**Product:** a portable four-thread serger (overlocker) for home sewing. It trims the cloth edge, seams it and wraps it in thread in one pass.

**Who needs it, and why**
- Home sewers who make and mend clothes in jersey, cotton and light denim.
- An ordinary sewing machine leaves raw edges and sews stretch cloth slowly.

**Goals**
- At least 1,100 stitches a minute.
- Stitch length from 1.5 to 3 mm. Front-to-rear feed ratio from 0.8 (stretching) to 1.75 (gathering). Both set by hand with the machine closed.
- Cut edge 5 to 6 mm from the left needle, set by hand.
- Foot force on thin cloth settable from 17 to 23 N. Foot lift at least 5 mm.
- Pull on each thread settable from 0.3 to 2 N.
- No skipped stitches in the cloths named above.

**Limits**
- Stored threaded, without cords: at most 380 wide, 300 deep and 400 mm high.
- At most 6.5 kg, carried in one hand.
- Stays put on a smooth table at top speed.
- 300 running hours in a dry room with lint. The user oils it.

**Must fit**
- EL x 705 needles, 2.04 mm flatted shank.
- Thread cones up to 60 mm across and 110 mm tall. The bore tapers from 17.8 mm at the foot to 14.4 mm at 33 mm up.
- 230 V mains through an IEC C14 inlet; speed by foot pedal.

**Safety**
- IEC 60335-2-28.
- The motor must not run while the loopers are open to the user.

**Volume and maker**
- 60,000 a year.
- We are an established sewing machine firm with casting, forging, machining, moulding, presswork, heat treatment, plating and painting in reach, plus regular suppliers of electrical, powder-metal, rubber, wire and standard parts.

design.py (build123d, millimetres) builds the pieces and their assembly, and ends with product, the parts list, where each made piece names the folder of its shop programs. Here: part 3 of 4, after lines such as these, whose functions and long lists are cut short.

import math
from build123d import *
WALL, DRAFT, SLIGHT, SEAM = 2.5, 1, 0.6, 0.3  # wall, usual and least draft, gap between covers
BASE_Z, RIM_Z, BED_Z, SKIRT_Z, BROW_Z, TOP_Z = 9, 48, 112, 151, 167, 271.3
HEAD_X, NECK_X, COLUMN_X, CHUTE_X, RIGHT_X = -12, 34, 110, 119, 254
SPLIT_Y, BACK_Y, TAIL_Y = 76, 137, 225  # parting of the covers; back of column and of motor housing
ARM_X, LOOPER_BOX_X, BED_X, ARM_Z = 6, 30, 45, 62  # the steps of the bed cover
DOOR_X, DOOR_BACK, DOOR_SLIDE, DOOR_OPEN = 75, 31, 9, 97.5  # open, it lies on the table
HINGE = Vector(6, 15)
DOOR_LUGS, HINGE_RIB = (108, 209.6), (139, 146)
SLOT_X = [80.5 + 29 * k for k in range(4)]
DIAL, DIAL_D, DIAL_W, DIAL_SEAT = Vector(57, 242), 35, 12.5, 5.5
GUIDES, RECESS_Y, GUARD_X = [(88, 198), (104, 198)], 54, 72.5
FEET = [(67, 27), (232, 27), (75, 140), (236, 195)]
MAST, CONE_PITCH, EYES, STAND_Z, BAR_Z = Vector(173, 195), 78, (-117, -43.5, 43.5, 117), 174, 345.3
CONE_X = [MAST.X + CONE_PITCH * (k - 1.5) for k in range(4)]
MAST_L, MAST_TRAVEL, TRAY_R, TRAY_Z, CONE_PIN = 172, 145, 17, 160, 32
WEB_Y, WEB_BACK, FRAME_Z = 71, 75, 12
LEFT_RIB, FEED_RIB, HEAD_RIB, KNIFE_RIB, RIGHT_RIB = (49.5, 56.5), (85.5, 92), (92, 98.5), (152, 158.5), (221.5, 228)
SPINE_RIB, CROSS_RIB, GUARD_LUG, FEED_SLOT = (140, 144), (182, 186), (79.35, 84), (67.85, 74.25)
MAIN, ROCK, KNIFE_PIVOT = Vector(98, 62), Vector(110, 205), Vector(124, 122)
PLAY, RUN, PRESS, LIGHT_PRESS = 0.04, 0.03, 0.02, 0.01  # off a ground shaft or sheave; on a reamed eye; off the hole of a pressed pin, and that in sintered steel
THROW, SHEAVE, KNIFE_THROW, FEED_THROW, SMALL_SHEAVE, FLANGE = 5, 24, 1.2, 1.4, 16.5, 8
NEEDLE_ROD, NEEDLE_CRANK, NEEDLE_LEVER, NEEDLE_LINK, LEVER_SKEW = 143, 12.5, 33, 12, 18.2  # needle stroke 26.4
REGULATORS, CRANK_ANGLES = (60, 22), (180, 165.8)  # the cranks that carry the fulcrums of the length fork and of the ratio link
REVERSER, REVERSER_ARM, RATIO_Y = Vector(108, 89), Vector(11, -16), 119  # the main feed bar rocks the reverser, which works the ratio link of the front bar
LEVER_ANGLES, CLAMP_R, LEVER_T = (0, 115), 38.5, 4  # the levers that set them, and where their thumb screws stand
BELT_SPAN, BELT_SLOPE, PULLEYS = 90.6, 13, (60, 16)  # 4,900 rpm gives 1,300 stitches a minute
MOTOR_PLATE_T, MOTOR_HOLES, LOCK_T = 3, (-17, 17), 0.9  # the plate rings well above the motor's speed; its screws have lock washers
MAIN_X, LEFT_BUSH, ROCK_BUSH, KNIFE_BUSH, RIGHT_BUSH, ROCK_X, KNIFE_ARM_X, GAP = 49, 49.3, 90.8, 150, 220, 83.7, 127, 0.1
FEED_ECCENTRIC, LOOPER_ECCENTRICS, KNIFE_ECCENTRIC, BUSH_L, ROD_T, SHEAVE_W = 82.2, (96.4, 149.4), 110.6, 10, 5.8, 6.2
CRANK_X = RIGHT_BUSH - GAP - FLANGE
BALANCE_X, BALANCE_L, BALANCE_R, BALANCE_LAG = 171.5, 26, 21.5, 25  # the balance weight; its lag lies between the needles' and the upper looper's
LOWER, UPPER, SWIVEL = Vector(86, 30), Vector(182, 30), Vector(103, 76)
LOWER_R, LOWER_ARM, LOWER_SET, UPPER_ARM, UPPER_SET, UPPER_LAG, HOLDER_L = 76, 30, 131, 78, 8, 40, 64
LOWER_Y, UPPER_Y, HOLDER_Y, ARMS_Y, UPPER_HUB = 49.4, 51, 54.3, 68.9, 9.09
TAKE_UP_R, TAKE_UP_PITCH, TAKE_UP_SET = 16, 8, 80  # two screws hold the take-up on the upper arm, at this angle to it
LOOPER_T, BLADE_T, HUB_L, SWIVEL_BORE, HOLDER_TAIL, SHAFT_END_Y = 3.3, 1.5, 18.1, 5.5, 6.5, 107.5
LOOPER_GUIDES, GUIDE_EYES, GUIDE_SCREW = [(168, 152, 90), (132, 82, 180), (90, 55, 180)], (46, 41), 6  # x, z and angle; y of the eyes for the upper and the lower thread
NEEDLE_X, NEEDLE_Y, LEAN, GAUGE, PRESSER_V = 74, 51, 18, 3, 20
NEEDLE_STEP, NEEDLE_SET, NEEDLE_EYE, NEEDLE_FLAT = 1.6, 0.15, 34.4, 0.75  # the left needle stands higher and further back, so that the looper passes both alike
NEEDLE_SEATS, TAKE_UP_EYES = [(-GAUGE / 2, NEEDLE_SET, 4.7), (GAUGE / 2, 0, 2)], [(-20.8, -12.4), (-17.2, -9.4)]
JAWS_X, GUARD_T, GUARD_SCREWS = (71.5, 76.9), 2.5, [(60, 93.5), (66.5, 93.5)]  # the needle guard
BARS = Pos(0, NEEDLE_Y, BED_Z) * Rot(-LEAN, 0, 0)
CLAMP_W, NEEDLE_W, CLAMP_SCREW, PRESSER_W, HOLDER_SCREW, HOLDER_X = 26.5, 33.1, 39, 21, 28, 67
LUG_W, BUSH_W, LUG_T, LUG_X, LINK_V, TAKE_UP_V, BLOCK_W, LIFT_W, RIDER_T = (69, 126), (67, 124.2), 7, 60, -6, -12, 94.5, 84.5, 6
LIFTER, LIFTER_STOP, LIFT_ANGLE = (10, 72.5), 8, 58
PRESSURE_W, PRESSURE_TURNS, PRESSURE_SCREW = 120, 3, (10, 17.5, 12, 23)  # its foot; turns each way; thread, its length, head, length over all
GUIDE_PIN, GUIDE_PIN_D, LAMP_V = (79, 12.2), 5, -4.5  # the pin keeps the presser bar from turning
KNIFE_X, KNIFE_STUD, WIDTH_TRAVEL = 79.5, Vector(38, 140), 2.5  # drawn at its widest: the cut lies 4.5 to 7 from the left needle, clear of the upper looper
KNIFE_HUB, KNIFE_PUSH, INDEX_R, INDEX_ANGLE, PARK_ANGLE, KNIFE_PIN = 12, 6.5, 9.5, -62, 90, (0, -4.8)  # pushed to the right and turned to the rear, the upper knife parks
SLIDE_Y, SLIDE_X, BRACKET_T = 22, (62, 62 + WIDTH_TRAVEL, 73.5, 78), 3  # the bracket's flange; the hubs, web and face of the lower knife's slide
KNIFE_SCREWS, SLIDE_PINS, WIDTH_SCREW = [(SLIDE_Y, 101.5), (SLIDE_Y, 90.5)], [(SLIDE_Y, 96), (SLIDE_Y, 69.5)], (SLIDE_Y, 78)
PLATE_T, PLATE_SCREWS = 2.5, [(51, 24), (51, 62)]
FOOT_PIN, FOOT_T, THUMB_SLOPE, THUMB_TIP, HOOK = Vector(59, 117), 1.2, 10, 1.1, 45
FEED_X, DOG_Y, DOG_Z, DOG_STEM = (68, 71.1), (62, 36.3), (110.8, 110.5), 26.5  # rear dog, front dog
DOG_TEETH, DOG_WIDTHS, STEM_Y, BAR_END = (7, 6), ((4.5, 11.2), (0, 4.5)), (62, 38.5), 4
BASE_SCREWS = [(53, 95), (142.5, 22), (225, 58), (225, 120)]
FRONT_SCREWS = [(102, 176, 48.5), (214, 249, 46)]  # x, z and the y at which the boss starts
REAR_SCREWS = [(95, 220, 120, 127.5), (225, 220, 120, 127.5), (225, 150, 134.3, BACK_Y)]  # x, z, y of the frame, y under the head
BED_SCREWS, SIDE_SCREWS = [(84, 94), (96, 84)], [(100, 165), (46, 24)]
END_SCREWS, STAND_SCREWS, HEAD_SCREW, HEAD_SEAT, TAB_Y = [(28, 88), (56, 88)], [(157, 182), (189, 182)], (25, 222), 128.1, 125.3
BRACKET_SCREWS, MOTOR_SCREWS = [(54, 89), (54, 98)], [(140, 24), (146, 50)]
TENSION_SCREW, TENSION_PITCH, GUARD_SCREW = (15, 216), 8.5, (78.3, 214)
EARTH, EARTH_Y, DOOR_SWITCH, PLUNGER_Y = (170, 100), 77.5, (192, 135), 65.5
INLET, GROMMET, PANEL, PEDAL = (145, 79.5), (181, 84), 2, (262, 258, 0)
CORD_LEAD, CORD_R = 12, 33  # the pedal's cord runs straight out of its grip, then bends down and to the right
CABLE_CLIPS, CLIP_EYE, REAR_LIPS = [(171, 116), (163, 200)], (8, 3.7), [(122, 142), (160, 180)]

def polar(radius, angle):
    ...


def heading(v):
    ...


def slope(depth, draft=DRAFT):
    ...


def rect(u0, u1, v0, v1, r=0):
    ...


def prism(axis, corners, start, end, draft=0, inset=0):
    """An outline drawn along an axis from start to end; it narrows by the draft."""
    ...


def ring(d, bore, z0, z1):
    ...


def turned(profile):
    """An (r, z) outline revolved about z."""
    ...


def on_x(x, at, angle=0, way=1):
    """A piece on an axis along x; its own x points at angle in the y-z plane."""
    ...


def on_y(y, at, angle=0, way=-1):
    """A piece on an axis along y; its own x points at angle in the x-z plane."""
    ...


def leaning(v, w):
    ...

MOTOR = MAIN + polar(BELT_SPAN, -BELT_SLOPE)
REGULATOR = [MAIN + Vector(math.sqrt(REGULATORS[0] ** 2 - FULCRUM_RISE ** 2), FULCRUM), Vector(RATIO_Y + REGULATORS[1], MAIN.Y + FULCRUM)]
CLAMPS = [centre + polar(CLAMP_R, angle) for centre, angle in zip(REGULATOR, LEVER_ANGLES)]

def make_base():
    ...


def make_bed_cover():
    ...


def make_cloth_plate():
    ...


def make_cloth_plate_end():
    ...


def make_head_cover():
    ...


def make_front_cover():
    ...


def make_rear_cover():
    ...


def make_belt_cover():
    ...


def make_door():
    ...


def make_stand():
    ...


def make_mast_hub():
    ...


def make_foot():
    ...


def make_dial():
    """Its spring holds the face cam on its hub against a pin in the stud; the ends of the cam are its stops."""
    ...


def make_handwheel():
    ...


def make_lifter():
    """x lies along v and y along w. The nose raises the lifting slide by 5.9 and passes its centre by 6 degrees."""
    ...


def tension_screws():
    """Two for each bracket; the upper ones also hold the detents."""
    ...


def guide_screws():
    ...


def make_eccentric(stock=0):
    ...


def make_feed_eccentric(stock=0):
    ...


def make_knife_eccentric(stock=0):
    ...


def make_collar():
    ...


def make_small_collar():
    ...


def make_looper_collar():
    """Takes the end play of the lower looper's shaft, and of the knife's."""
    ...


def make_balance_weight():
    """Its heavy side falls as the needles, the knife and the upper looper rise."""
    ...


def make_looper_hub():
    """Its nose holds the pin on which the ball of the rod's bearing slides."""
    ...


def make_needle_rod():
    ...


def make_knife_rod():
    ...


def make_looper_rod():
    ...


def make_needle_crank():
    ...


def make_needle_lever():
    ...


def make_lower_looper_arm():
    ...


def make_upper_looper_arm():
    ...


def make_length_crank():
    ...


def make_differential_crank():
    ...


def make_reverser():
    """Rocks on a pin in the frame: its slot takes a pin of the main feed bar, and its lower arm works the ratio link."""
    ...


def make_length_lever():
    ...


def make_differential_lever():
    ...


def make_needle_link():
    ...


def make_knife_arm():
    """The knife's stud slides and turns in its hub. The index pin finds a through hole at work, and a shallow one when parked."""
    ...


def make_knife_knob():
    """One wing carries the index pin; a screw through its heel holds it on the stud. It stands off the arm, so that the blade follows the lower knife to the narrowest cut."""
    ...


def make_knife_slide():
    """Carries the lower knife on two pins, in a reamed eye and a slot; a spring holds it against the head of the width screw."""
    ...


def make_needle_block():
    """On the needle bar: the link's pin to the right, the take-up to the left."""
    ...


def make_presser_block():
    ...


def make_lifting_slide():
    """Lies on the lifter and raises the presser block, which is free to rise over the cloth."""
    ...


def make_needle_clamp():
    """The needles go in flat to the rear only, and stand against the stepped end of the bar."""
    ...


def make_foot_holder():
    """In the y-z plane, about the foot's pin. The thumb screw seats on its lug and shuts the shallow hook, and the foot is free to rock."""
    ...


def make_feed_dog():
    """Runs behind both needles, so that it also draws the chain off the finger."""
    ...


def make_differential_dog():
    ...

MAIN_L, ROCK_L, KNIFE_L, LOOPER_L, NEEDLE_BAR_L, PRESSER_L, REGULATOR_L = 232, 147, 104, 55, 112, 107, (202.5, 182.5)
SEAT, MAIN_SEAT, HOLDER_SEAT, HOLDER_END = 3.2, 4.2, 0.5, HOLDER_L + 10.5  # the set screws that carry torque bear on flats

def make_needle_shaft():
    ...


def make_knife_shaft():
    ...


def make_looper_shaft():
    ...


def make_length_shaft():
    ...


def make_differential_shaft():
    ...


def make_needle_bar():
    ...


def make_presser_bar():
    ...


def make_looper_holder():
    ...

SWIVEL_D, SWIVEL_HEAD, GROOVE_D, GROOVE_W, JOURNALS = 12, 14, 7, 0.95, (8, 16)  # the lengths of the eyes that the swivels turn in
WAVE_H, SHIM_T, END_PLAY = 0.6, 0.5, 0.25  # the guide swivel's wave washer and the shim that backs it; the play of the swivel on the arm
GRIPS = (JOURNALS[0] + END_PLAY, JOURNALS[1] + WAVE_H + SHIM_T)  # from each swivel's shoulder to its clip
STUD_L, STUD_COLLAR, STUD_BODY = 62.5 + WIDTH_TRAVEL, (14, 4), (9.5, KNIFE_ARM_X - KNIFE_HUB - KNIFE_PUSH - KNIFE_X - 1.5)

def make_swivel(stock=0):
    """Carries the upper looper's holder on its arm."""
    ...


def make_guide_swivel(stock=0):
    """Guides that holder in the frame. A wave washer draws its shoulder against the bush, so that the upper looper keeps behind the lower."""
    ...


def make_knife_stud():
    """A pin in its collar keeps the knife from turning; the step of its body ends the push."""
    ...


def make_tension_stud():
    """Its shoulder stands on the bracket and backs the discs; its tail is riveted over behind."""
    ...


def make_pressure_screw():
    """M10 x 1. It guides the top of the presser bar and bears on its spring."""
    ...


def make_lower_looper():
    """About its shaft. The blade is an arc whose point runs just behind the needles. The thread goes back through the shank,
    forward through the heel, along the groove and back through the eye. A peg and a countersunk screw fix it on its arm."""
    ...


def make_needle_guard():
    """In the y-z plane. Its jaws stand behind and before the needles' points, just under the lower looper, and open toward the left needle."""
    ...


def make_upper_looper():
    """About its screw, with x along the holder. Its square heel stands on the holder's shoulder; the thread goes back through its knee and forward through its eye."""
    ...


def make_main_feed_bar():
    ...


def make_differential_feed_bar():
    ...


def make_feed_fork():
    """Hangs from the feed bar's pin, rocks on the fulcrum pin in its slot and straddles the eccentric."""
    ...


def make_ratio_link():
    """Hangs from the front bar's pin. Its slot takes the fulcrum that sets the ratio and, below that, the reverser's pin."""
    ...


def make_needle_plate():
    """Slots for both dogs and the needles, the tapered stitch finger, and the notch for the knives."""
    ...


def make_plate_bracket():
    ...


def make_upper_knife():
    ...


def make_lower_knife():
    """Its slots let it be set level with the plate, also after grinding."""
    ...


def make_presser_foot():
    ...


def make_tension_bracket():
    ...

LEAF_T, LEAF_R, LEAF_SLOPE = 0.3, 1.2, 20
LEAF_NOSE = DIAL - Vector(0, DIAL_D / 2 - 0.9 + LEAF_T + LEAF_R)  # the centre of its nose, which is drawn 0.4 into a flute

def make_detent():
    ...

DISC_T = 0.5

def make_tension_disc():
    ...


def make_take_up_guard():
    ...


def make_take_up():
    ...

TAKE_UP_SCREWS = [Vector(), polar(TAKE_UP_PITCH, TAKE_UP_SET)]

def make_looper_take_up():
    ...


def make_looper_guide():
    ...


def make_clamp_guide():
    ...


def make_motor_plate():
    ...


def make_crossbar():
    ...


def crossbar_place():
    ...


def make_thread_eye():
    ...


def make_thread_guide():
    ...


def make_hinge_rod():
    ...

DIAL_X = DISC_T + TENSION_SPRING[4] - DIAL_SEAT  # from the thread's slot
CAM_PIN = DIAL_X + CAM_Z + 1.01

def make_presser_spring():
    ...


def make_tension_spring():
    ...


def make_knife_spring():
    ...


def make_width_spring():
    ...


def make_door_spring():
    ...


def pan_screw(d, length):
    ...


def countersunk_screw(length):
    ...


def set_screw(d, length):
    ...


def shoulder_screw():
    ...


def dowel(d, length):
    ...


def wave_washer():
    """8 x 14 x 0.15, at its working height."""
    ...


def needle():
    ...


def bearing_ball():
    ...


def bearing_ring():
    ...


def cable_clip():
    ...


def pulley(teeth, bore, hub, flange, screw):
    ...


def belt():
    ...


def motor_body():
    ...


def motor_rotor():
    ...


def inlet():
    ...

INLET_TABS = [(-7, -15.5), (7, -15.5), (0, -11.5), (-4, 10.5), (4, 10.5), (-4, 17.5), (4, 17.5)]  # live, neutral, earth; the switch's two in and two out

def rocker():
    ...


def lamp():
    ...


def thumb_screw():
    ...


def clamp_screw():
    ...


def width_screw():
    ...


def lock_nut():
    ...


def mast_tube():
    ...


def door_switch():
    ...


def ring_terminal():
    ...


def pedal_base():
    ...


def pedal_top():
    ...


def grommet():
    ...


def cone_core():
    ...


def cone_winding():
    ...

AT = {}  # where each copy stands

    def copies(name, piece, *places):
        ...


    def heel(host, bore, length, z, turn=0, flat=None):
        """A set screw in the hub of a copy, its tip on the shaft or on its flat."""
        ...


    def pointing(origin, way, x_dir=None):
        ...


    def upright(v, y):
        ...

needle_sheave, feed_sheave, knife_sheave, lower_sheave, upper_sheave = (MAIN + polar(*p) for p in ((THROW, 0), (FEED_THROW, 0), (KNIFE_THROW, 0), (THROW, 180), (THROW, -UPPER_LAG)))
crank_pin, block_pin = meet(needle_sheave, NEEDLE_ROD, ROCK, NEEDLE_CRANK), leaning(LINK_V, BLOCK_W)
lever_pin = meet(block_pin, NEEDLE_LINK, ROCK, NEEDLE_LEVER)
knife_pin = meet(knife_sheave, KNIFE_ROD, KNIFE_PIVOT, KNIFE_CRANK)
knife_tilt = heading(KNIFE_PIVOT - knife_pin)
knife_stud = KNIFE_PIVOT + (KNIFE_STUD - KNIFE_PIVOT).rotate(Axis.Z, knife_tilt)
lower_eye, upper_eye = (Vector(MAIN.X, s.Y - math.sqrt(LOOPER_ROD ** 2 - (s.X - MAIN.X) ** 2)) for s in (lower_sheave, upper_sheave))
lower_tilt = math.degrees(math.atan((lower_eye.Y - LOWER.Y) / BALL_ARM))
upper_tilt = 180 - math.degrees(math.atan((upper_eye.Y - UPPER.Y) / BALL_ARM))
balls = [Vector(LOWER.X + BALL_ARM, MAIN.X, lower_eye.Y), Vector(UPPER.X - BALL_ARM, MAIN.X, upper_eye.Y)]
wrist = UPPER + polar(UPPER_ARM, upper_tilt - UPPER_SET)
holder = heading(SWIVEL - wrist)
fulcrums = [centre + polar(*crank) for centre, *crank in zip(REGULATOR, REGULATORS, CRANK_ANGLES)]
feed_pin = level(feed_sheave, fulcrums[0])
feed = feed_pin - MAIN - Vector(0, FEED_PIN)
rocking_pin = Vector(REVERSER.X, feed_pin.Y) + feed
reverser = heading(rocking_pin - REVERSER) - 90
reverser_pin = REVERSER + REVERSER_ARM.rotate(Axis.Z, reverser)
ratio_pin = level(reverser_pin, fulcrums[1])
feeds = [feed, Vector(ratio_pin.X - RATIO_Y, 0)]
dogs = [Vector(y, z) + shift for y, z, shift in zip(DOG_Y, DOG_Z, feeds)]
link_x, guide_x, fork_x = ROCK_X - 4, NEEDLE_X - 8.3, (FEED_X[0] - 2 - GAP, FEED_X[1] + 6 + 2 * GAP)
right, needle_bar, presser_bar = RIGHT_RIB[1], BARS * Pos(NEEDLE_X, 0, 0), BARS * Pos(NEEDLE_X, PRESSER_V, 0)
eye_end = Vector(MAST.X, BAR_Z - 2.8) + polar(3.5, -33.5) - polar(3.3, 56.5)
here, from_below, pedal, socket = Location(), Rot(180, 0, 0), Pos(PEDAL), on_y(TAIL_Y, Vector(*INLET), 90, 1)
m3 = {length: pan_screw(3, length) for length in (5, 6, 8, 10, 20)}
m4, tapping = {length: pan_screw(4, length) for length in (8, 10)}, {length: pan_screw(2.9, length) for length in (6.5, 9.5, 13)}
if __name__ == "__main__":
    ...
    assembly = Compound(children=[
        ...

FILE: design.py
        *copies("Eccentric", make_eccentric(), on_x(CRANK_X + FLANGE, MAIN, 180, -1), on_x(LOOPER_ECCENTRICS[0], MAIN), on_x(LOOPER_ECCENTRICS[1], MAIN, 180 - UPPER_LAG)),  # Eccentric

        *copies("Feed eccentric", make_feed_eccentric(), on_x(FEED_ECCENTRIC, MAIN, 180, -1)),  # Feed eccentric
        *copies("Knife eccentric", make_knife_eccentric(), on_x(KNIFE_ECCENTRIC, MAIN, 180)),  # Knife eccentric
        *copies("Collar", make_collar(), on_x(LEFT_BUSH + BUSH_L + GAP, MAIN, 180), on_x(LOOPER_ECCENTRICS[1] + FLANGE + SHEAVE_W, MAIN, 180), on_x(CRANK_X - SHEAVE_W, MAIN, 180, -1)),  # Collar
        *copies("Eccentric screw", set_screw(4, 6), *[heel(name, 10, 6, FLANGE / 2, flat=MAIN_SEAT) for name in AT if "eccentric" in name.lower()]),  # Eccentric screw
        *copies("Collar screw", set_screw(3, 4), *[heel(f"Collar-{k}", 10, 4, 3.2) for k in (1, 2, 3)]),  # Collar screw
        *copies("Balance weight", make_balance_weight(), on_x(BALANCE_X, MAIN, 180 - BALANCE_LAG)),  # Balance weight
        *copies("Balance screw", set_screw(4, 6), heel("Balance weight-1", 10, 6, BALANCE_L / 2, BALANCE_LAG, MAIN_SEAT)),  # Balance screw
        *copies("Large pulley", pulley(PULLEYS[0], 10, 24, 61, 4), on_x(right + 2.1, MAIN)),  # Large pulley
        *copies("Motor pulley", pulley(PULLEYS[1], 5, 13, 18, 3), on_x(right + 2.1, MOTOR)),  # Motor pulley
        *copies("Large pulley screw", set_screw(4, 6), heel("Large pulley-1", 10, 6, 4, flat=MAIN_SEAT)),  # Large pulley screw
        *copies("Motor pulley screw", set_screw(3, 4), heel("Motor pulley-1", 5, 4, 4)),  # Motor pulley screw
        *copies("Belt", belt(), on_x(right + 11.45, MAIN, -BELT_SLOPE)),  # Belt
        *copies("Motor", motor_body(), on_x(right, MOTOR, 90)),  # Motor
        *copies("Motor rotor", motor_rotor(), on_x(right, MOTOR, 90)),  # Motor rotor
        *copies("Motor plate", make_motor_plate(), on_x(right, Vector())),  # Motor plate
        *copies("Lock washer", ring(7.6, 4.1, 0, LOCK_T), *[on_x(right + MOTOR_PLATE_T, Vector(*p)) for p in [(MOTOR.X, MOTOR.Y + u) for u in MOTOR_HOLES] + MOTOR_SCREWS]),  # Lock washer
        *copies("Motor screw", m4[8], *[AT[f"Lock washer-{k}"] * Pos(0, 0, LOCK_T) for k in (1, 2)]),  # Motor screw
        *copies("Motor plate screw", m4[10], *[AT[f"Lock washer-{k}"] * Pos(0, 0, LOCK_T) for k in (3, 4)]),  # Motor plate screw
        *copies("Handwheel", make_handwheel(), on_x(RIGHT_X + 2, MAIN)),  # Handwheel
        *copies("Handwheel screw", m4[10], on_x(RIGHT_X + 30, MAIN)),  # Handwheel screw
        *copies("Needle rod", make_needle_rod(), on_x(CRANK_X - ROD_T - GAP, needle_sheave, heading(crank_pin - needle_sheave))),  # Needle rod
        *copies("Needle crank", make_needle_crank(), on_x(CRANK_X, ROCK, heading(crank_pin - ROCK))),  # Needle crank
        *copies("Needle shaft", make_needle_shaft(), on_x(ROCK_X, ROCK, heading(ROCK - crank_pin))),  # Needle shaft
        *copies("Needle lever", make_needle_lever(), on_x(ROCK_X, ROCK, heading(lever_pin - ROCK))),  # Needle lever
        *copies("Needle link", make_needle_link(), on_x(link_x, block_pin, heading(lever_pin - block_pin))),  # Needle link
        *copies("Link pin", dowel(4, 10), on_x(link_x, lever_pin), on_x(ROCK_X - GAP - 10, block_pin)),  # Link pin
        *copies("Needle block", make_needle_block(), needle_bar * Pos(0, 0, BLOCK_W)),  # Needle block
        *copies("Take-up", make_take_up(), on_x(68, leaning(TAKE_UP_V, BLOCK_W), -LEAN)),  # Take-up
        *copies("Needle bar", make_needle_bar(), needle_bar * Pos(0, 0, NEEDLE_W) * Rot(0, 0, 180)),  # Needle bar
        *copies("Needle clamp", make_needle_clamp(), needle_bar * Pos(0, 0, CLAMP_W)),  # Needle clamp
        *copies("Clamp guide", make_clamp_guide(), on_x(guide_x, leaning(0, CLAMP_W), -LEAN)),  # Clamp guide
        *copies("Needle", needle(), needle_bar * Pos(-GAUGE / 2, NEEDLE_SET, NEEDLE_W + NEEDLE_STEP), needle_bar * Pos(GAUGE / 2, 0, NEEDLE_W)),  # Needle
        *copies("Needle screw", set_screw(2.5, 3), *[needle_bar * Pos(x, v - 4.02, CLAMP_W + w) * Rot(90, 0, 0) for x, v, w in NEEDLE_SEATS]),  # Needle screw
        *copies("Needle guard", make_needle_guard(), on_x(0, Vector())),  # Needle guard
        *copies("Needle guard screw", m3[8], *[on_x(GUARD_LUG[1] - slope(y - WEB_BACK, SLIGHT) + 0.02, Vector(y, z)) for y, z in GUARD_SCREWS]),  # Needle guard screw
        *copies("Presser bar", make_presser_bar(), presser_bar * Pos(0, 0, PRESSER_W) * Rot(0, 0, 180)),  # Presser bar
        *copies("Lifting slide", make_lifting_slide(), presser_bar * Pos(0, 0, LIFT_W)),  # Lifting slide
        *copies("Presser block", make_presser_block(), presser_bar * Pos(0, 0, LIFT_W + RIDER_T)),  # Presser block
        *copies("Presser spring", make_presser_spring(), presser_bar * Pos(0, 0, LIFT_W + 2 * RIDER_T)),  # Presser spring
        *copies("Pressure screw", make_pressure_screw(), presser_bar * Pos(0, 0, PRESSURE_W)),  # Pressure screw
        *copies("Guide pin", dowel(GUIDE_PIN_D, 35), BARS * Pos(*GUIDE_PIN, LUG_W[0])),  # Guide pin
        *copies("Foot holder", make_foot_holder(), on_x(HOLDER_X, FOOT_PIN)),  # Foot holder
        *copies("Presser foot", make_presser_foot(), Pos(0, 0, BED_Z)),  # Presser foot
        *copies("Foot pin", ring(2, 1.2, 0, 14), on_x(HOLDER_X - 2, FOOT_PIN)),  # Foot pin
        *copies("Thumb screw", thumb_screw(), on_x(HOLDER_X + 2.5, FOOT_PIN + polar(THUMB_TIP, THUMB_SLOPE), THUMB_SLOPE) * Rot(0, 90, 0)),  # Thumb screw
        *copies("Lifter", make_lifter(), on_x(LUG_X - 5.9, leaning(*LIFTER), -LEAN)),  # Lifter
        *copies("Lifter stop", dowel(3, 10), on_x(LUG_X + 5.5, leaning(LIFTER[0] + LIFTER_STOP, LIFTER[1]), 0, -1)),  # Lifter stop
        *copies("Knife rod", make_knife_rod(), on_x(KNIFE_ARM_X - ROD_T - GAP, knife_sheave, heading(knife_pin - knife_sheave))),  # Knife rod
        *copies("Knife arm", make_knife_arm(), on_x(KNIFE_ARM_X, KNIFE_PIVOT, knife_tilt)),  # Knife arm
        *copies("Knife shaft", make_knife_shaft(), on_x(KNIFE_ARM_X, KNIFE_PIVOT, knife_tilt + 90)),  # Knife shaft
        *copies("Knife spring", make_knife_spring(), on_x(KNIFE_X + 1.5 + STUD_COLLAR[1], knife_stud)),  # Knife spring
        *copies("Knife stud", make_knife_stud(), on_x(KNIFE_X + 1.5, knife_stud, knife_tilt)),  # Knife stud
        *copies("Knife pin", ring(2, 1.2, 0, 4), AT["Knife stud-1"] * Pos(*KNIFE_PIN, -1.4)),  # Knife pin
        *copies("Knife knob", make_knife_knob(), AT["Knife stud-1"] * Pos(0, 0, STUD_L - 8)),  # Knife knob
        *copies("Index pin", dowel(3, 16), AT["Knife knob-1"] * Pos(polar(INDEX_R, INDEX_ANGLE) - (0, 0, 6 + WIDTH_TRAVEL))),  # Index pin
        *copies("Upper knife", make_upper_knife(), on_x(KNIFE_X, knife_stud, knife_tilt)),  # Upper knife
        *copies("Knife screw", m4[8], on_x(KNIFE_X, knife_stud, 0, -1)),  # Knife screw
        *copies("Lower knife", make_lower_knife(), on_x(KNIFE_X, Vector(0, KNIFE_SCREWS[0][1]), 0, -1)),  # Lower knife
        *copies("Lower knife screw", m3[6], *[on_x(KNIFE_X, Vector(*p)) for p in KNIFE_SCREWS]),  # Lower knife screw
        *copies("Knife slide", make_knife_slide(), on_x(0, Vector())),  # Knife slide
        *copies("Slide pin", dowel(4, 16), *[on_x(SLIDE_X[0] - BRACKET_T, Vector(*p)) for p in SLIDE_PINS]),  # Slide pin
        *copies("Width spring", make_width_spring(), on_x(SLIDE_X[0], Vector(*WIDTH_SCREW))),  # Width spring
        *copies("Width screw", width_screw(), on_x(SLIDE_X[3], Vector(*WIDTH_SCREW))),  # Width screw
        *copies("Width nut", lock_nut(), on_x(SLIDE_X[0] - BRACKET_T, Vector(*WIDTH_SCREW), 0, -1)),  # Width nut
        *copies("Pivot screw", shoulder_screw(), on_x(CRANK_X, crank_pin, 0, -1), on_x(KNIFE_ARM_X, knife_pin, 0, -1), on_x(LUG_X, leaning(*LIFTER), 0, -1)),  # Pivot screw
        *copies("Looper rod", make_looper_rod(), *[on_x(x + FLANGE + 2 * GAP, p, heading(eye - p)) for x, p, eye in zip(LOOPER_ECCENTRICS, (lower_sheave, upper_sheave), (lower_eye, upper_eye))]),  # Looper rod
        *copies("Looper hub", make_looper_hub(), on_y(MAIN.X + HUB_L / 2, LOWER, lower_tilt), on_y(MAIN.X + HUB_L / 2, UPPER, upper_tilt)),  # Looper hub
        *copies("Ball pin", dowel(6, 24), *[AT[f"Looper hub-{k}"] * Pos(4.2, 0, HUB_L / 2) * Rot(0, 90, 0) for k in (1, 2)]),  # Ball pin
        *copies("Bearing ring", bearing_ring(), *[pointing(p, (1, 0, 0)) for p in balls]),  # Bearing ring
        *copies("Bearing ball", bearing_ball(), *[pointing(p, upright(polar(1, a), 0)) for p, a in zip(balls, (lower_tilt, upper_tilt))]),  # Bearing ball
        *copies("Looper shaft", make_looper_shaft(), on_y(SHAFT_END_Y, LOWER, lower_tilt), on_y(SHAFT_END_Y, UPPER, upper_tilt)),  # Looper shaft
        *copies("Looper collar", make_looper_collar(), on_y(ARMS_Y, LOWER, 90 + lower_tilt), on_x(KNIFE_BUSH - RUN, KNIFE_PIVOT, 270, -1), on_x(KNIFE_BUSH + BUSH_L + RUN, KNIFE_PIVOT, 270)),  # Looper collar
        *copies("Lower looper arm", make_lower_looper_arm(), on_y(LOWER_Y + LOOPER_T, LOWER, LOWER_SET + lower_tilt, 1)),  # Lower looper arm
        *copies("Lower looper", make_lower_looper(), on_y(LOWER_Y, LOWER, lower_tilt)),  # Lower looper
        *copies("Upper looper arm", make_upper_looper_arm(), on_y(ARMS_Y - UPPER_HUB, UPPER, upper_tilt - UPPER_SET, 1)),  # Upper looper arm
        *copies("Looper take-up", make_looper_take_up(), on_y(ARMS_Y - UPPER_HUB, UPPER + polar(TAKE_UP_R, upper_tilt - UPPER_SET), upper_tilt - UPPER_SET - TAKE_UP_SET)),  # Looper take-up
        *copies("Looper guide", make_looper_guide(), *[on_y(WEB_Y, Vector(x, z), angle) for x, z, angle in LOOPER_GUIDES]),  # Looper guide
        *copies("Guide screw", m3[5], *[on_y(WEB_Y - 1, p) for p in guide_screws()]),  # Guide screw
        *copies("Swivel", make_swivel(), on_y(HOLDER_Y + SWIVEL_BORE, wrist, holder)),  # Swivel
        *copies("Guide swivel", make_guide_swivel(), on_y(HOLDER_Y + SWIVEL_BORE, SWIVEL, holder)),  # Guide swivel
        *copies("Swivel clip", ring(14, GROOVE_D, 0, 0.9) - prism("z", rect(-2.9, 2.9, 0, 8), 0, 1), *[on_y(HOLDER_Y + SWIVEL_BORE + grip + GROOVE_W - 0.04, p, 180) for grip, p in zip(GRIPS, (wrist, SWIVEL))]),  # Swivel clip
        *copies("Swivel wave washer", wave_washer(), on_y(HOLDER_Y + SWIVEL_BORE + JOURNALS[1] + 0.01, SWIVEL, 0, 1)),  # Swivel wave washer
        *copies("Swivel shim", ring(14, 8, 0, SHIM_T), AT["Swivel wave washer-1"] * Pos(0, 0, WAVE_H)),  # Swivel shim
        *copies("Looper holder", make_looper_holder(), pointing(upright(wrist - polar(HOLDER_TAIL, holder), HOLDER_Y), upright(polar(1, holder), 0), (0, -1, 0))),  # Looper holder
        *copies("Upper looper", make_upper_looper(), on_y(UPPER_Y, wrist + polar(HOLDER_L, holder), holder)),  # Upper looper
        *copies("Main feed bar", make_main_feed_bar(), on_x(FEED_X[0], MAIN + feed)),  # Main feed bar
        *copies("Differential feed bar", make_differential_feed_bar(), on_x(FEED_X[1], MAIN + feeds[1])),  # Differential feed bar
        *copies("Feed fork", make_feed_fork(), on_x(fork_x[0], feed_pin, heading(feed_sheave - feed_pin))),  # Feed fork
        *copies("Reverser", make_reverser(), on_x(FEED_X[1] + 3 + GAP, REVERSER, reverser)),  # Reverser
        *copies("Reverser pin", dowel(4, 18), on_x(FEED_X[1] + 3.3, REVERSER)),  # Reverser pin
        *copies("Ratio link", make_ratio_link(), on_x(fork_x[1], ratio_pin, heading(reverser_pin - ratio_pin))),  # Ratio link
        *copies("Feed pin", dowel(4, 5), on_x(FEED_X[0] + 3, feed_pin, 0, -1)),  # Feed pin
        *copies("Ratio pin", dowel(4, 10), on_x(FEED_X[0] - 1, rocking_pin), on_x(FEED_X[1], ratio_pin)),  # Ratio pin
        *copies("Feed dog", make_feed_dog(), on_x(FEED_X[0] - 3, dogs[0])),  # Feed dog
        *copies("Differential dog", make_differential_dog(), on_x(FEED_X[1] - 3, dogs[1])),  # Differential dog
        *copies("Length crank", make_length_crank(), on_x(fork_x[0] - 6.2, REGULATOR[0], CRANK_ANGLES[0])),  # Length crank
        *copies("Differential crank", make_differential_crank(), on_x(fork_x[1] + 2 + GAP, REGULATOR[1], CRANK_ANGLES[1])),  # Differential crank

        *copies("Fulcrum pin", dowel(3, 8), on_x(fork_x[0] - 6, fulcrums[0]), on_x(fork_x[1] + 8, fulcrums[1], 0, -1), on_x(FEED_X[1] + 3.2, reverser_pin)),  # Fulcrum pin
        *copies("Length shaft", make_length_shaft(), on_x(RIGHT_X + 8 - REGULATOR_L[0], REGULATOR[0], LEVER_ANGLES[0] + 180)),  # Length shaft
        *copies("Differential shaft", make_differential_shaft(), on_x(RIGHT_X + 8 - REGULATOR_L[1], REGULATOR[1], LEVER_ANGLES[1] + 180)),  # Differential shaft
        *copies("Small collar", make_small_collar(), *[on_x(x, p, 270) for p in REGULATOR for x in (RIGHT_RIB[0] + slope(p.X - 6.5 - WEB_BACK) - 6, right + GAP)]),  # Small collar
        *copies("Length lever", make_length_lever(), on_x(RIGHT_X, REGULATOR[0], LEVER_ANGLES[0])),  # Length lever
        *copies("Differential lever", make_differential_lever(), on_x(RIGHT_X, REGULATOR[1], LEVER_ANGLES[1])),  # Differential lever
        *copies("Clamp screw", clamp_screw(), *[on_x(RIGHT_X + LEVER_T + 0.5, p) for p in CLAMPS]),  # Clamp screw
        *copies("Wave washer", ring(9, 4.3, 0, 0.5), *[on_x(RIGHT_X + LEVER_T, p) for p in CLAMPS]),  # Wave washer
        *copies("Clamp insert", ring(5, 4, -6, 0), *[on_x(RIGHT_X - 8, p, 0, -1) for p in CLAMPS]),  # Clamp insert
        *copies("Small collar screw", set_screw(3, 3), *[heel(f"Small collar-{k}", 6, 3, 3) for k in (1, 2, 3, 4)]),  # Small collar screw
        *copies("Lever screw", set_screw(3, 4), heel("Needle block-1", 6, 4, 0, -90), heel("Presser block-1", 6, 4, 3, -90), heel("Length crank-1", 6, 4, 3, flat=2), heel("Differential crank-1", 6, 4, 3, flat=2)),  # Lever screw
        *copies("Feed lever screw", set_screw(3, 5), heel("Length lever-1", 6, 5, 3.5, flat=2), heel("Differential lever-1", 6, 5, 3.5, flat=2)),  # Feed lever screw
        *copies("Flat screw", set_screw(4, 6), *[heel(host, 8, 6, z, turn, SEAT) for host, z, turn in (("Needle crank-1", 4, 0), ("Needle lever-1", 3.5, LEVER_SKEW), ("Upper looper arm-1", 4.5, -UPPER_SET), ("Knife arm-1", 4, -90), ("Lower looper arm-1", 3.5, LOWER_SET - 180), ("Looper hub-1", HUB_L / 2, 0), ("Looper hub-2", HUB_L / 2, 0))]),  # Flat screw
        *copies("Arm screw", set_screw(4, 5), *[heel(f"Looper collar-{k}", 8, 5, 4) for k in (1, 2, 3)], on_y(HOLDER_Y - 8 + PLAY / 2, wrist)),  # Arm screw
        *copies("Plate bracket", make_plate_bracket(), Pos(0, 0, BED_Z - PLATE_T - BRACKET_T)),  # Plate bracket
        *copies("Needle plate", make_needle_plate(), Pos(0, 0, BED_Z)),  # Needle plate
        *copies("Flush screw", countersunk_screw(6), *[Pos(*p, BED_Z) for p in PLATE_SCREWS], AT["Upper looper-1"]),  # Flush screw
        *copies("Looper screw", countersunk_screw(10), AT["Lower looper-1"] * Pos(polar(LOWER_ARM, LOWER_SET))),  # Looper screw
        *copies("Short screw", m3[6], *[on_x(x - 3, Vector(y, z - DOG_STEM) + shift, 0, -1) for x, y, z, shift in zip(FEED_X, STEM_Y, DOG_Z, feeds)], AT["Take-up-1"] * from_below, *[AT["Looper take-up-1"] * Pos(p.X, p.Y, 1) for p in TAKE_UP_SCREWS]),  # Short screw
        *copies("Long screw", m3[10], on_x(guide_x, leaning(0, CLAMP_SCREW), 0, -1), on_x(HOLDER_X, leaning(PRESSER_V, HOLDER_SCREW), 0, -1), AT["Knife knob-1"] * Pos(-8, 0, 4) * Rot(0, -90, 0)),  # Long screw
        *copies("Bracket screw", m3[8], *[on_y(WEB_Y - BRACKET_T, Vector(*p)) for p in BRACKET_SCREWS]),  # Bracket screw
        *copies("Tension bracket", make_tension_bracket(), *[on_y(WEB_Y, Vector(x, TENSION_SCREW[1])) for x in SLOT_X]),  # Tension bracket
        *copies("Detent", make_detent(), *[on_x(x + TENSION_SCREW[0], LEAF_NOSE, -LEAF_SLOPE) * Pos(0, LEAF_R, 0) * Rot(-90, 0, 0) for x in SLOT_X]),  # Detent
        *copies("Tension screw", m3[6], *[on_y(WEB_Y - 1.5 - LEAF_T * (k < 4), Vector(*p)) for k, p in enumerate(tension_screws())]),  # Tension screw
        *copies("Tension stud", make_tension_stud(), *[on_x(x - 3, DIAL) for x in SLOT_X]),  # Tension stud
        *copies("Cam pin", ring(2, 1.2, 0, 10), *[on_x(x + CAM_PIN, DIAL) * Pos(-2.3, 0, 0) * Rot(0, 90, 0) for x in SLOT_X]),  # Cam pin
        *copies("Tension disc", make_tension_disc(), *[on_x(x, DIAL, 0, way) for way in (-1, 1) for x in SLOT_X]),  # Tension disc
        *copies("Tension spring", make_tension_spring(), *[on_x(x + DISC_T, DIAL) for x in SLOT_X]),  # Tension spring
        *copies("Dial", make_dial(), *[on_x(x + DIAL_X, DIAL) for x in SLOT_X]),  # Dial
        *copies("Lamp", lamp(), on_x(LUG_X - 15, leaning(LAMP_V, LIFTER[1]), -LEAN)),  # Lamp
        *copies("Lamp screw", m3[20], AT["Lamp-1"] * from_below),  # Lamp screw
        *copies("Earth tag", ring_terminal(), on_y(EARTH_Y, Vector(*EARTH), 0, 1)),  # Earth tag
        *copies("Earth washer", ring(7.6, 4.1, 0, LOCK_T), AT["Earth tag-1"] * Pos(0, 0, 0.75)),  # Earth washer
        *copies("Earth screw", m4[8], AT["Earth washer-1"] * Pos(0, 0, LOCK_T)),  # Earth screw
        *copies("Cable clip", cable_clip(), *[on_y(WEB_BACK, Vector(*p), 0, 1) for p in CABLE_CLIPS]),  # Cable clip
        *copies("Clip screw", m3[6], *[on_y(WEB_BACK + 2.4, Vector(*p), 0, 1) for p in CABLE_CLIPS]),  # Clip screw
        *copies("Door switch", door_switch(), on_y(WEB_Y, Vector(*DOOR_SWITCH))),  # Door switch
        *copies("Door plunger", turned([(0, -16), (3.5, -16), (3.5, 0, 1), (0, 0)]), on_y(PLUNGER_Y, Vector(*DOOR_SWITCH))),  # Door plunger
        *copies("Base", make_base(), here),  # Base
        *copies("Base screw", m3[8], *[Pos(*p, BASE_Z) * from_below for p in BASE_SCREWS]),  # Base screw
        *copies("Foot", make_foot(), *[Pos(*p) for p in FEET]),  # Foot
        *copies("Foot screw", pan_screw(3.5, 13), *[Pos(*p, 6) * from_below for p in FEET]),  # Foot screw
        *copies("Bed cover", make_bed_cover(), here),  # Bed cover
        *copies("Cloth plate", make_cloth_plate(), here),  # Cloth plate
        *copies("Cloth plate end", make_cloth_plate_end(), here),  # Cloth plate end
        *copies("Front cover", make_front_cover(), here),  # Front cover
        *copies("Rear cover", make_rear_cover(), here),  # Rear cover
        *copies("Head cover", make_head_cover(), here),  # Head cover
        *copies("Belt cover", make_belt_cover(), here),  # Belt cover
        *copies("Cover screw", m3[8], *[on_x(BED_X + 2.6, Vector(*p), 0, -1) for p in BED_SCREWS], *[on_x(right + 2.6, Vector(*p)) for p in SIDE_SCREWS], on_y(BACK_Y, Vector(*REAR_SCREWS[2][:2]), 0, 1)),  # Cover screw
        *copies("Rear screw", pan_screw(3, 12), *[on_y(head, Vector(x, z), 0, 1) for x, z, _, head in REAR_SCREWS[:2]]),  # Rear screw
        *copies("Front screw", tapping[13], *[on_y(WEB_BACK, Vector(*p[:2]), 0, 1) for p in FRONT_SCREWS]),  # Front screw
        *copies("End screw", tapping[9.5], *[on_x(ARM_X - SEAM, Vector(*p)) for p in END_SCREWS], on_y(HEAD_SEAT, Vector(*HEAD_SCREW), 0, 1)),  # End screw
        *copies("Take-up guard", make_take_up_guard(), on_x(GUARD_X, Vector())),  # Take-up guard
        *copies("Guard screw", tapping[6.5], on_y(RECESS_Y - 0.8, Vector(*GUARD_SCREW))),  # Guard screw
        *copies("Thread guide", make_thread_guide(), *[on_x(x, Vector(52, z), 180, -1) for x, z in GUIDES]),  # Thread guide
        *copies("Door", make_door(), here),  # Door
        *copies("Hinge rod", make_hinge_rod(), on_x(DOOR_LUGS[0] - 1.5, HINGE)),  # Hinge rod
        *copies("Door spring", make_door_spring(), on_x(DOOR_LUGS[0] + 4, HINGE)),  # Door spring
        *copies("Inlet", inlet(), socket),  # Inlet
        *copies("Mains switch", rocker(), socket * Location((0, 14, 2), (0, -9, 0))),  # Mains switch
        *copies("Cord grip", grommet(), on_y(TAIL_Y, Vector(*GROMMET), 0, 1)),  # Cord grip
        *copies("Pedal base", pedal_base(), pedal),  # Pedal base
        *copies("Pedal", pedal_top(), pedal),  # Pedal
        *copies("Stand", make_stand(), here),  # Stand
        *copies("Stand screw", pan_screw(3.5, 13), *[on_y(BACK_Y + 2.9, Vector(*p), 0, 1) for p in STAND_SCREWS]),  # Stand screw
        *copies("Mast tube", mast_tube(), Pos(MAST.X, MAST.Y, TRAY_Z + WALL)),  # Mast tube
        *copies("Mast screw", m3[8], Pos(MAST.X, MAST.Y, TRAY_Z) * from_below),  # Mast screw
        *copies("Mast", dowel(7, -MAST_L), Pos(MAST.X, MAST.Y, BAR_Z - 2.3)),  # Mast
        *copies("Mast hub", make_mast_hub(), Pos(MAST.X, MAST.Y, BAR_Z)),  # Mast hub
        *copies("Crossbar", make_crossbar(), crossbar_place()),  # Crossbar
        *copies("Thread eye", make_thread_eye(), *[on_y(MAST.Y - 1.79, eye_end + Vector(x, 0), 56.5) for x in EYES]),  # Thread eye
        *copies("Cone core", cone_core(), *[Pos(x, MAST.Y, STAND_Z) for x in CONE_X]),  # Cone core
        *copies("Cone", cone_winding(), *[Pos(x, MAST.Y, STAND_Z) for x in CONE_X]),  # Cone
    ])

    def named(text):
        """The copies in a list such as "Frame, Dial-2"; a name without a number stands for all its copies."""
        return [copy for name in text.split(", ") for copy in AT if name in (copy, copy.rpartition("-")[0])]

    def spot(copy, *local):
        return (AT[copy] * Pos(*local or (0, 0, 0))).position

    def own_z(copy):
        return spot(copy, 0, 0, 1) - spot(copy)

    def made(text, material, finish, **more):
        return {name: {"folder": name.lower().replace(" ", "_").replace("-", "_"), "material": material, "finish": finish, **more} for name in text.split(", ")}

    def standard(sizes):
        return {name: {"bought": size} for size, text in sizes.items() for name in text.split(", ")}

    def unit(name, material, finish, grams, **more):
        return {"bought": name, "material": material, "finish": finish, "grams": grams, **more}

    def thread(male, d, pitch, start, end):
        return {"male": male, "d": d, "pitch": pitch, "from": start, "to": end}

    def joint(name, on, copy, kind="hinge", at=None, axis=None, **more):
        return {"name": name, "type": kind, "on": on, "moves": name, "at": at or spot(copy), "axis": axis or own_z(copy), **more}

    def slot(first, second, at, along, axis=(1, 0, 0)):
        return {"between": [first, second], "type": "slot", "at": at, "axis": axis, "along": along}

    def joined(kind, first, second):
        a, b = named(first), named(second)
        return [[a[k % len(a)], b[k % len(b)], kind] for k in range(max(len(a), len(b)))]

    def put(text, *path):
        """One step a copy; it comes along its own axis, or along the path, which is given from its place outward."""
        return [{"put": [name], "path": list(path) or [own_z(name) * FAR]} for name in ([text] if text[0] == "@" else named(text))]

    def group(name, first, steps, *path):
        return [{"group": name, "steps": [{"put": named(first)}, *steps]}, *put("@" + name, *path)]

    def looper_rod(k):
        return group(f"looper rod {k}", f"Looper rod-{k}", [{"put": [f"Bearing ring-{k}", f"Bearing ball-{k}"], "path": [X * FAR]}], X * FAR)

    def cable(d, finish, *points):
        points = [(p[0], Vector(*p[1])) if isinstance(p[0], str) else ("frame", Vector(*p)) for p in map(tuple, points)]
        return {"d": d, "finish": finish, "through": [[body, p, (points[min(k + 1, len(points) - 1)][1] - points[max(k - 1, 0)][1]).normalized()] for k, (body, p) in enumerate(points)]}

    def sewing_thread(k, *points):
        """From its cone over the mast and between its discs, then straight from point to point."""
        x, eye = SLOT_X[k], (MAST.X + EYES[k], MAST.Y - 1.8, BAR_Z - 25)
        run = [(CONE_X[k] + 6, MAST.Y + 16, STAND_Z + 102.2), ("mast", eye), (x, 121, 266), (x, 103, TOP_Z + 0.4), (x, SPLIT_Y, TOP_Z + 0.6), (x, 53, 264), (x, 46, 242), (x, 37.5, 229), *points]
        return [cable(0.4, "#c0182c plastic", a, b) for a, b in zip(run, run[1:])]

    X, Y, Z, FAR = Vector(1, 0, 0), Vector(0, 1, 0), Vector(0, 0, 1), 300
    UP, GREY, MOTOR_NAME = own_z("Needle bar-1"), "#b9b4ae plastic", "universal sewing machine motor 230 V 100 W 4900 rpm, enclosed, with suppressor, thermal cut-out and sleeved tabs"
    INLET_NAME = "IEC appliance inlet C14 250 V with two-pole switch, fused T 1 A in its fuse drawer, sleeved tabs, snap-in for a 2 mm panel"
    PEDAL_NAME, CONE_NAME = "electronic foot controller 230 V 1 A, sprung, with off position", "cone of polyester overlock thread"
    SWITCH_NAME = "plunger door switch 250 V 5 A, normally open, travel 8, makes within 2, sleeved tabs, snap-in, hole 12"
    MAST_NAME = "telescopic rod, 2 sections, 8 x 180 shut, pulls out 145, with friction springs and stops, knurled tip, foot tapped M3"
    BEARING_NAME = "spherical plain bearing GE 6 FO, 6 x 16 x 9, tilts 21 degrees, ISO 12240-1 series G"
    on_main = lambda x, p: Vector(x, p.X, p.Y)
    tab = [spot("Inlet-1", *p, -32) for p in INLET_TABS]
    behind = lambda k, y=8: tab[k] - Y * y
    grip, terminals = spot("Cord grip-1", 0, 0, -25), [spot("Motor-1", u, 29, -61.5) for u in (5, -5)]
    cord_y = TAIL_Y + CORD_LEAD + CORD_R
    cord_end = spot("Pedal base-1", -36, cord_y - PEDAL[1], 6)
    high, low = (Vector(grip.X, cord_y, p.Z) for p in (grip, cord_end))  # the corners of its two bends
    pedal_cord = [(grip, Y), (high - Y * CORD_R, Y), (high - Z * CORD_R, -Z), (low + Z * CORD_R, -Z), (low + X * CORD_R, X), (cord_end, X)]
    clips = [spot(name, CLIP_EYE[0], 0, CLIP_EYE[1]) for name in named("Cable clip")]
    lamp_run = lambda k, dx: [tab[k], behind(k), (176 + dx, 150, 100), (178 + dx, 112, 101), (179 + dx, 84, 106), clips[0] + X * dx - Z * 4, clips[0] + X * dx + Z * 6, (176 + dx, 97, 182),
                              clips[1] + X * dx - Z * 4, clips[1] + X * dx + Z * 6, (150, 86 + dx, 240), (110, 82 + dx, 252), (56, 82 + dx, 250), (48, 72 + dx, 205), spot("Lamp-1", dx, 4.5, 3)]
    interlock = [spot("Door switch-1", u, 0, -29) for u in (-3.5, 3.5)]
    hard_pin = lambda d, length: unit(f"hardened dowel pin {d} m6 x {length}, steel, ISO 8734", "hardened steel, 60 HRC", "ground steel", round(d * d * length * 0.0061, 2))
    bush = lambda size, grams: unit(f"sintered bronze bush {size}", "sintered bronze SINT-A50, oil-soaked", "bronze", grams)
    spring_pin = lambda length: unit(f"rolled spring pin 2 x {length}, 2.3 across when free", "spring steel", "steel", round(length * 0.015, 2))
    lower = lambda radius, angle, z: ("lower looper", spot("Lower looper-1", *tuple(polar(radius, angle))[:2], z))
    eyes = [[spot(name, -1.5, 0, WEB_Y - y) for name in named("Looper guide")] for y in GUIDE_EYES]
    unlocked = {"door.slide": DOOR_SLIDE, "door.turn": DOOR_OPEN, "knife park.slide": KNIFE_PUSH}
    narrowest = -round(WIDTH_TRAVEL / 0.7 * 360)

    product = {
        "name": "Four-thread overlocker", "yearly": 60000,
        "pieces": {
            **made("Base, Bed cover, Cloth plate, Cloth plate end, Front cover, Rear cover, Head cover, Belt cover, Door, Stand", "ABS V0", GREY),
            **made("Handwheel", "ABS", GREY), **made("Mast hub", "ABS", "#8f8a84 plastic"), **made("Dial", "acetal (POM)", "#e6e4e0 plastic"), **made("Lifter", "PA6-GF30", GREY),
            **made("Foot", "rubber", "#55504b rubber"), **made("Frame", "aluminium A380", "aluminium"),
            **made("Eccentric, Feed eccentric, Knife eccentric, Collar, Balance weight, Small collar, Looper collar, Lifting slide, Needle crank, Needle lever, Needle block, Presser block, Knife arm, "
                   "Looper hub, Lower looper arm, Upper looper arm, Length crank, Differential crank, Reverser, Knife slide", "sintered steel", "grey steel"),
            **made("Length lever, Differential lever, Feed dog, Differential dog, Knife knob", "sintered steel", "blackened steel"),
            **made("Needle rod, Knife rod, Looper rod, Needle link", "sintered bronze", "bronze"), **made("Needle clamp, Foot holder", "sintered stainless steel", "stainless steel"),
            **made("Main shaft, Needle shaft, Knife shaft, Looper shaft, Length shaft, Differential shaft", "hardened shaft steel", "steel"), **made("Needle bar, Presser bar, Looper holder", "steel C45", "steel"),

            **made("Pressure screw", "brass C260", "brass", threads=[thread(True, PRESSURE_SCREW[0], 1, [0, 0, 0], [0, 0, PRESSURE_SCREW[1] - 1.2])]), **made("Tension stud", "cold-heading steel C10C", "zinc steel", set=True),
            **made("Swivel, Guide swivel", "case-hardening steel 16MnCr5", "steel"), **made("Knife stud", "cold-heading steel C10C", "blackened steel"),
            **made("Lower looper, Upper looper, Needle guard", "stainless steel 420", "stainless steel"), **made("Upper knife, Lower knife", "tool steel O1", "dark steel"),
            **made("Tension bracket, Motor plate", "steel DC01", "zinc steel"), **made("Main feed bar, Differential feed bar, Feed fork, Ratio link", "steel DC01", "blackened steel"),
            **made("Plate bracket", "structural steel S355", "zinc steel"), **made("Detent", "stainless spring steel 301", "stainless steel", flexible=True),
            **made("Needle plate, Presser foot, Tension disc, Take-up guard, Take-up, Looper take-up, Looper guide, Clamp guide", "steel DC01", "chrome"),
            **made("Crossbar, Thread eye", "mild steel S235", "chrome"), **made("Thread guide, Hinge rod", "stainless steel 304", "stainless steel"),
            **made("Presser spring, Tension spring, Width spring, Door spring", "spring steel", "steel"), **made("Knife spring", "spring steel", "blackened steel"),
            **standard({"ISO7045 M3x5": "Guide screw", "ISO7045 M3x6": "Short screw, Tension screw, Lower knife screw, Clip screw", "ISO7045 M3x8": "Needle guard screw, Bracket screw, Base screw, Cover screw, Mast screw", "ISO7045 M3x10": "Long screw",
                        "ISO7045 M3x12": "Rear screw", "ISO7045 M3x20": "Lamp screw", "ISO7045 M4x8": "Motor screw, Earth screw", "ISO7045 M4x10": "Motor plate screw, Handwheel screw",
                        "ISO10642 M3x6": "Flush screw", "ISO10642 M3x10": "Looper screw", "ISO4026 M2.5x3": "Needle screw", "ISO4026 M3x3": "Small collar screw", "ISO4026 M3x4": "Collar screw, Lever screw, Motor pulley screw", "ISO4026 M4x5": "Arm screw",
                        "ISO4026 M3x5": "Feed lever screw", "ISO4026 M4x6": "Eccentric screw, Balance screw, Large pulley screw, Flat screw", "TAPPING 2.9x6.5": "Guard screw", "TAPPING 2.9x9.5": "End screw", "TAPPING 2.9x13": "Front screw", "TAPPING 3.5x13": "Foot screw, Stand screw",
                        "ISO2338 5x35": "Guide pin", "ISO2338 4x5": "Feed pin", "ISO2338 4x16": "Slide pin", "DIN137 M4": "Wave washer", "ISO10511 M4": "Width nut", "DIN6799 7": "Swivel clip", "INSERT M4x6": "Clamp insert"}),
            "Fulcrum pin": hard_pin(3, 8), "Lifter stop": hard_pin(3, 10), "Index pin": hard_pin(3, 16), "Link pin": hard_pin(4, 10), "Ratio pin": hard_pin(4, 10), "Reverser pin": hard_pin(4, 18), "Ball pin": hard_pin(6, 24),
            "Foot pin": spring_pin(14), "Cam pin": spring_pin(10), "Knife pin": spring_pin(4), "Cable clip": unit("nylon P-clip for 5 mm, 8 wide, hole 3.3", "PA6", "white plastic", 0.4),
            "Bearing ring": unit(BEARING_NAME, "bearing steel 100Cr6, hardened", "steel", 3), "Bearing ball": unit(BEARING_NAME, "bearing steel 100Cr6, hardened", "steel", 5.5),
            "Knife screw": {"bought": "ISO7045 M4x8", "finish": "blackened steel"},
            "Main bush": bush("10 x 14 x 10", 5), "Rock bush": bush("8 x 12 x 10", 4), "Looper bush": bush("8 x 12 x 20", 8), "Swivel bush": bush("8 x 12 x 16", 6.5), "Bar bush": bush("6 x 10 x 10", 3),
            "Pivot screw": unit("shoulder screw 5 x 6, M4, 12.9", "alloy steel 12.9", "blackened steel", 3.4, threads=[thread(True, 4, 0.7, [0, 0, 0], [0, 0, -8])]),
            "Thumb screw": unit("sewing machine thumb screw M3 x 25, knurled head 6.4 x 6", "steel", "blackened steel", 3, threads=[thread(True, 3, 0.5, [0, 0, 25], [0, 0, 0])]),
            "Width screw": unit("knurled thumb screw M4 x 30, head 10 x 8", "steel", "zinc steel", 7.5, threads=[thread(True, 4, 0.7, [0, 0, 0], [0, 0, -30])]),
            "Clamp screw": unit("knurled thumb screw M4 x 12, with collar, head 16 x 9.5", "stainless steel 303", "stainless steel", 8.7, threads=[thread(True, 4, 0.7, [0, 0, 0], [0, 0, -12])]),
            "Mast tube": unit(MAST_NAME, "brass", "chrome", 17, threads=[thread(False, 3, 0.5, [0, 0, 0], [0, 0, 7])]), "Mast": unit(MAST_NAME, "brass", "chrome", 13),
            "Needle": unit("overlock needle EL x 705, size 90", "hardened steel", "chrome", 0.4),
            "Large pulley": unit("timing pulley HTD 3M, 60 teeth, 9 mm belt, bore 10", "aluminium", "aluminium", 90, threads=[thread(False, 4, 0.7, [-12, 0, 4], [-5, 0, 4])]),
            "Motor pulley": unit("timing pulley HTD 3M, 16 teeth, 9 mm belt, bore 5", "aluminium", "aluminium", 7, threads=[thread(False, 3, 0.5, [-6.5, 0, 4], [-2.5, 0, 4])]),
            "Belt": unit("timing belt round-tooth 3 mm, 9 wide, endless, 300 long, 100 teeth", "rubber", "black rubber", 6, flexible=True),
            "Motor": unit(MOTOR_NAME, "steel", "zinc steel", 450, threads=[thread(False, 4, 0.7, [u, 0, 0], [u, 0, -5.9]) for u in MOTOR_HOLES]), "Motor rotor": unit(MOTOR_NAME, "steel", "steel", 250),
            "Inlet": unit(INLET_NAME, "PA6 V0", "black plastic", 27), "Mains switch": unit(INLET_NAME, "PC", "black plastic", 1.5),
            "Pedal base": unit(PEDAL_NAME, "ABS V0", "dark grey plastic", 130), "Pedal": unit(PEDAL_NAME, "ABS V0", "dark grey plastic", 50),
            "Lamp": unit("LED lamp module 230 V 1 W, insulated, with two leads", "PC", "white plastic", 5), "Cord grip": unit("snap-in cord grip for a 5 mm cord, hole 10 with flats 9 apart", "PA6", "black plastic", 0.95),
            "Earth tag": unit("sleeved ring tag for M4, 8 x 21, wire 0.75 mm2", "copper, tinned", "tin", 0.6), **dict.fromkeys(("Earth washer", "Lock washer"), unit("spring lock washer M4, DIN 127 B, 4.1 x 7.6 x 0.9", "spring steel", "zinc steel", 0.2)),
            "Swivel wave washer": unit("wave spring washer 8 x 14 x 0.15, for 8 mm shaft, 25 N", "spring steel", "bright steel", 0.12, flexible=True), "Swivel shim": unit("shim ring 8 x 14 x 0.5, steel, DIN 988", "steel", "steel", 0.4),
            "Door switch": unit(SWITCH_NAME, "PA6 V0", "white plastic", 5), "Door plunger": unit(SWITCH_NAME, "acetal (POM)", "white plastic", 1),
            "Cone core": unit(CONE_NAME, "PP", "#8f8a84 plastic", 12, prop=True), "Cone": unit(CONE_NAME, "polyester", "#c0182c plastic", 55, prop=True)},
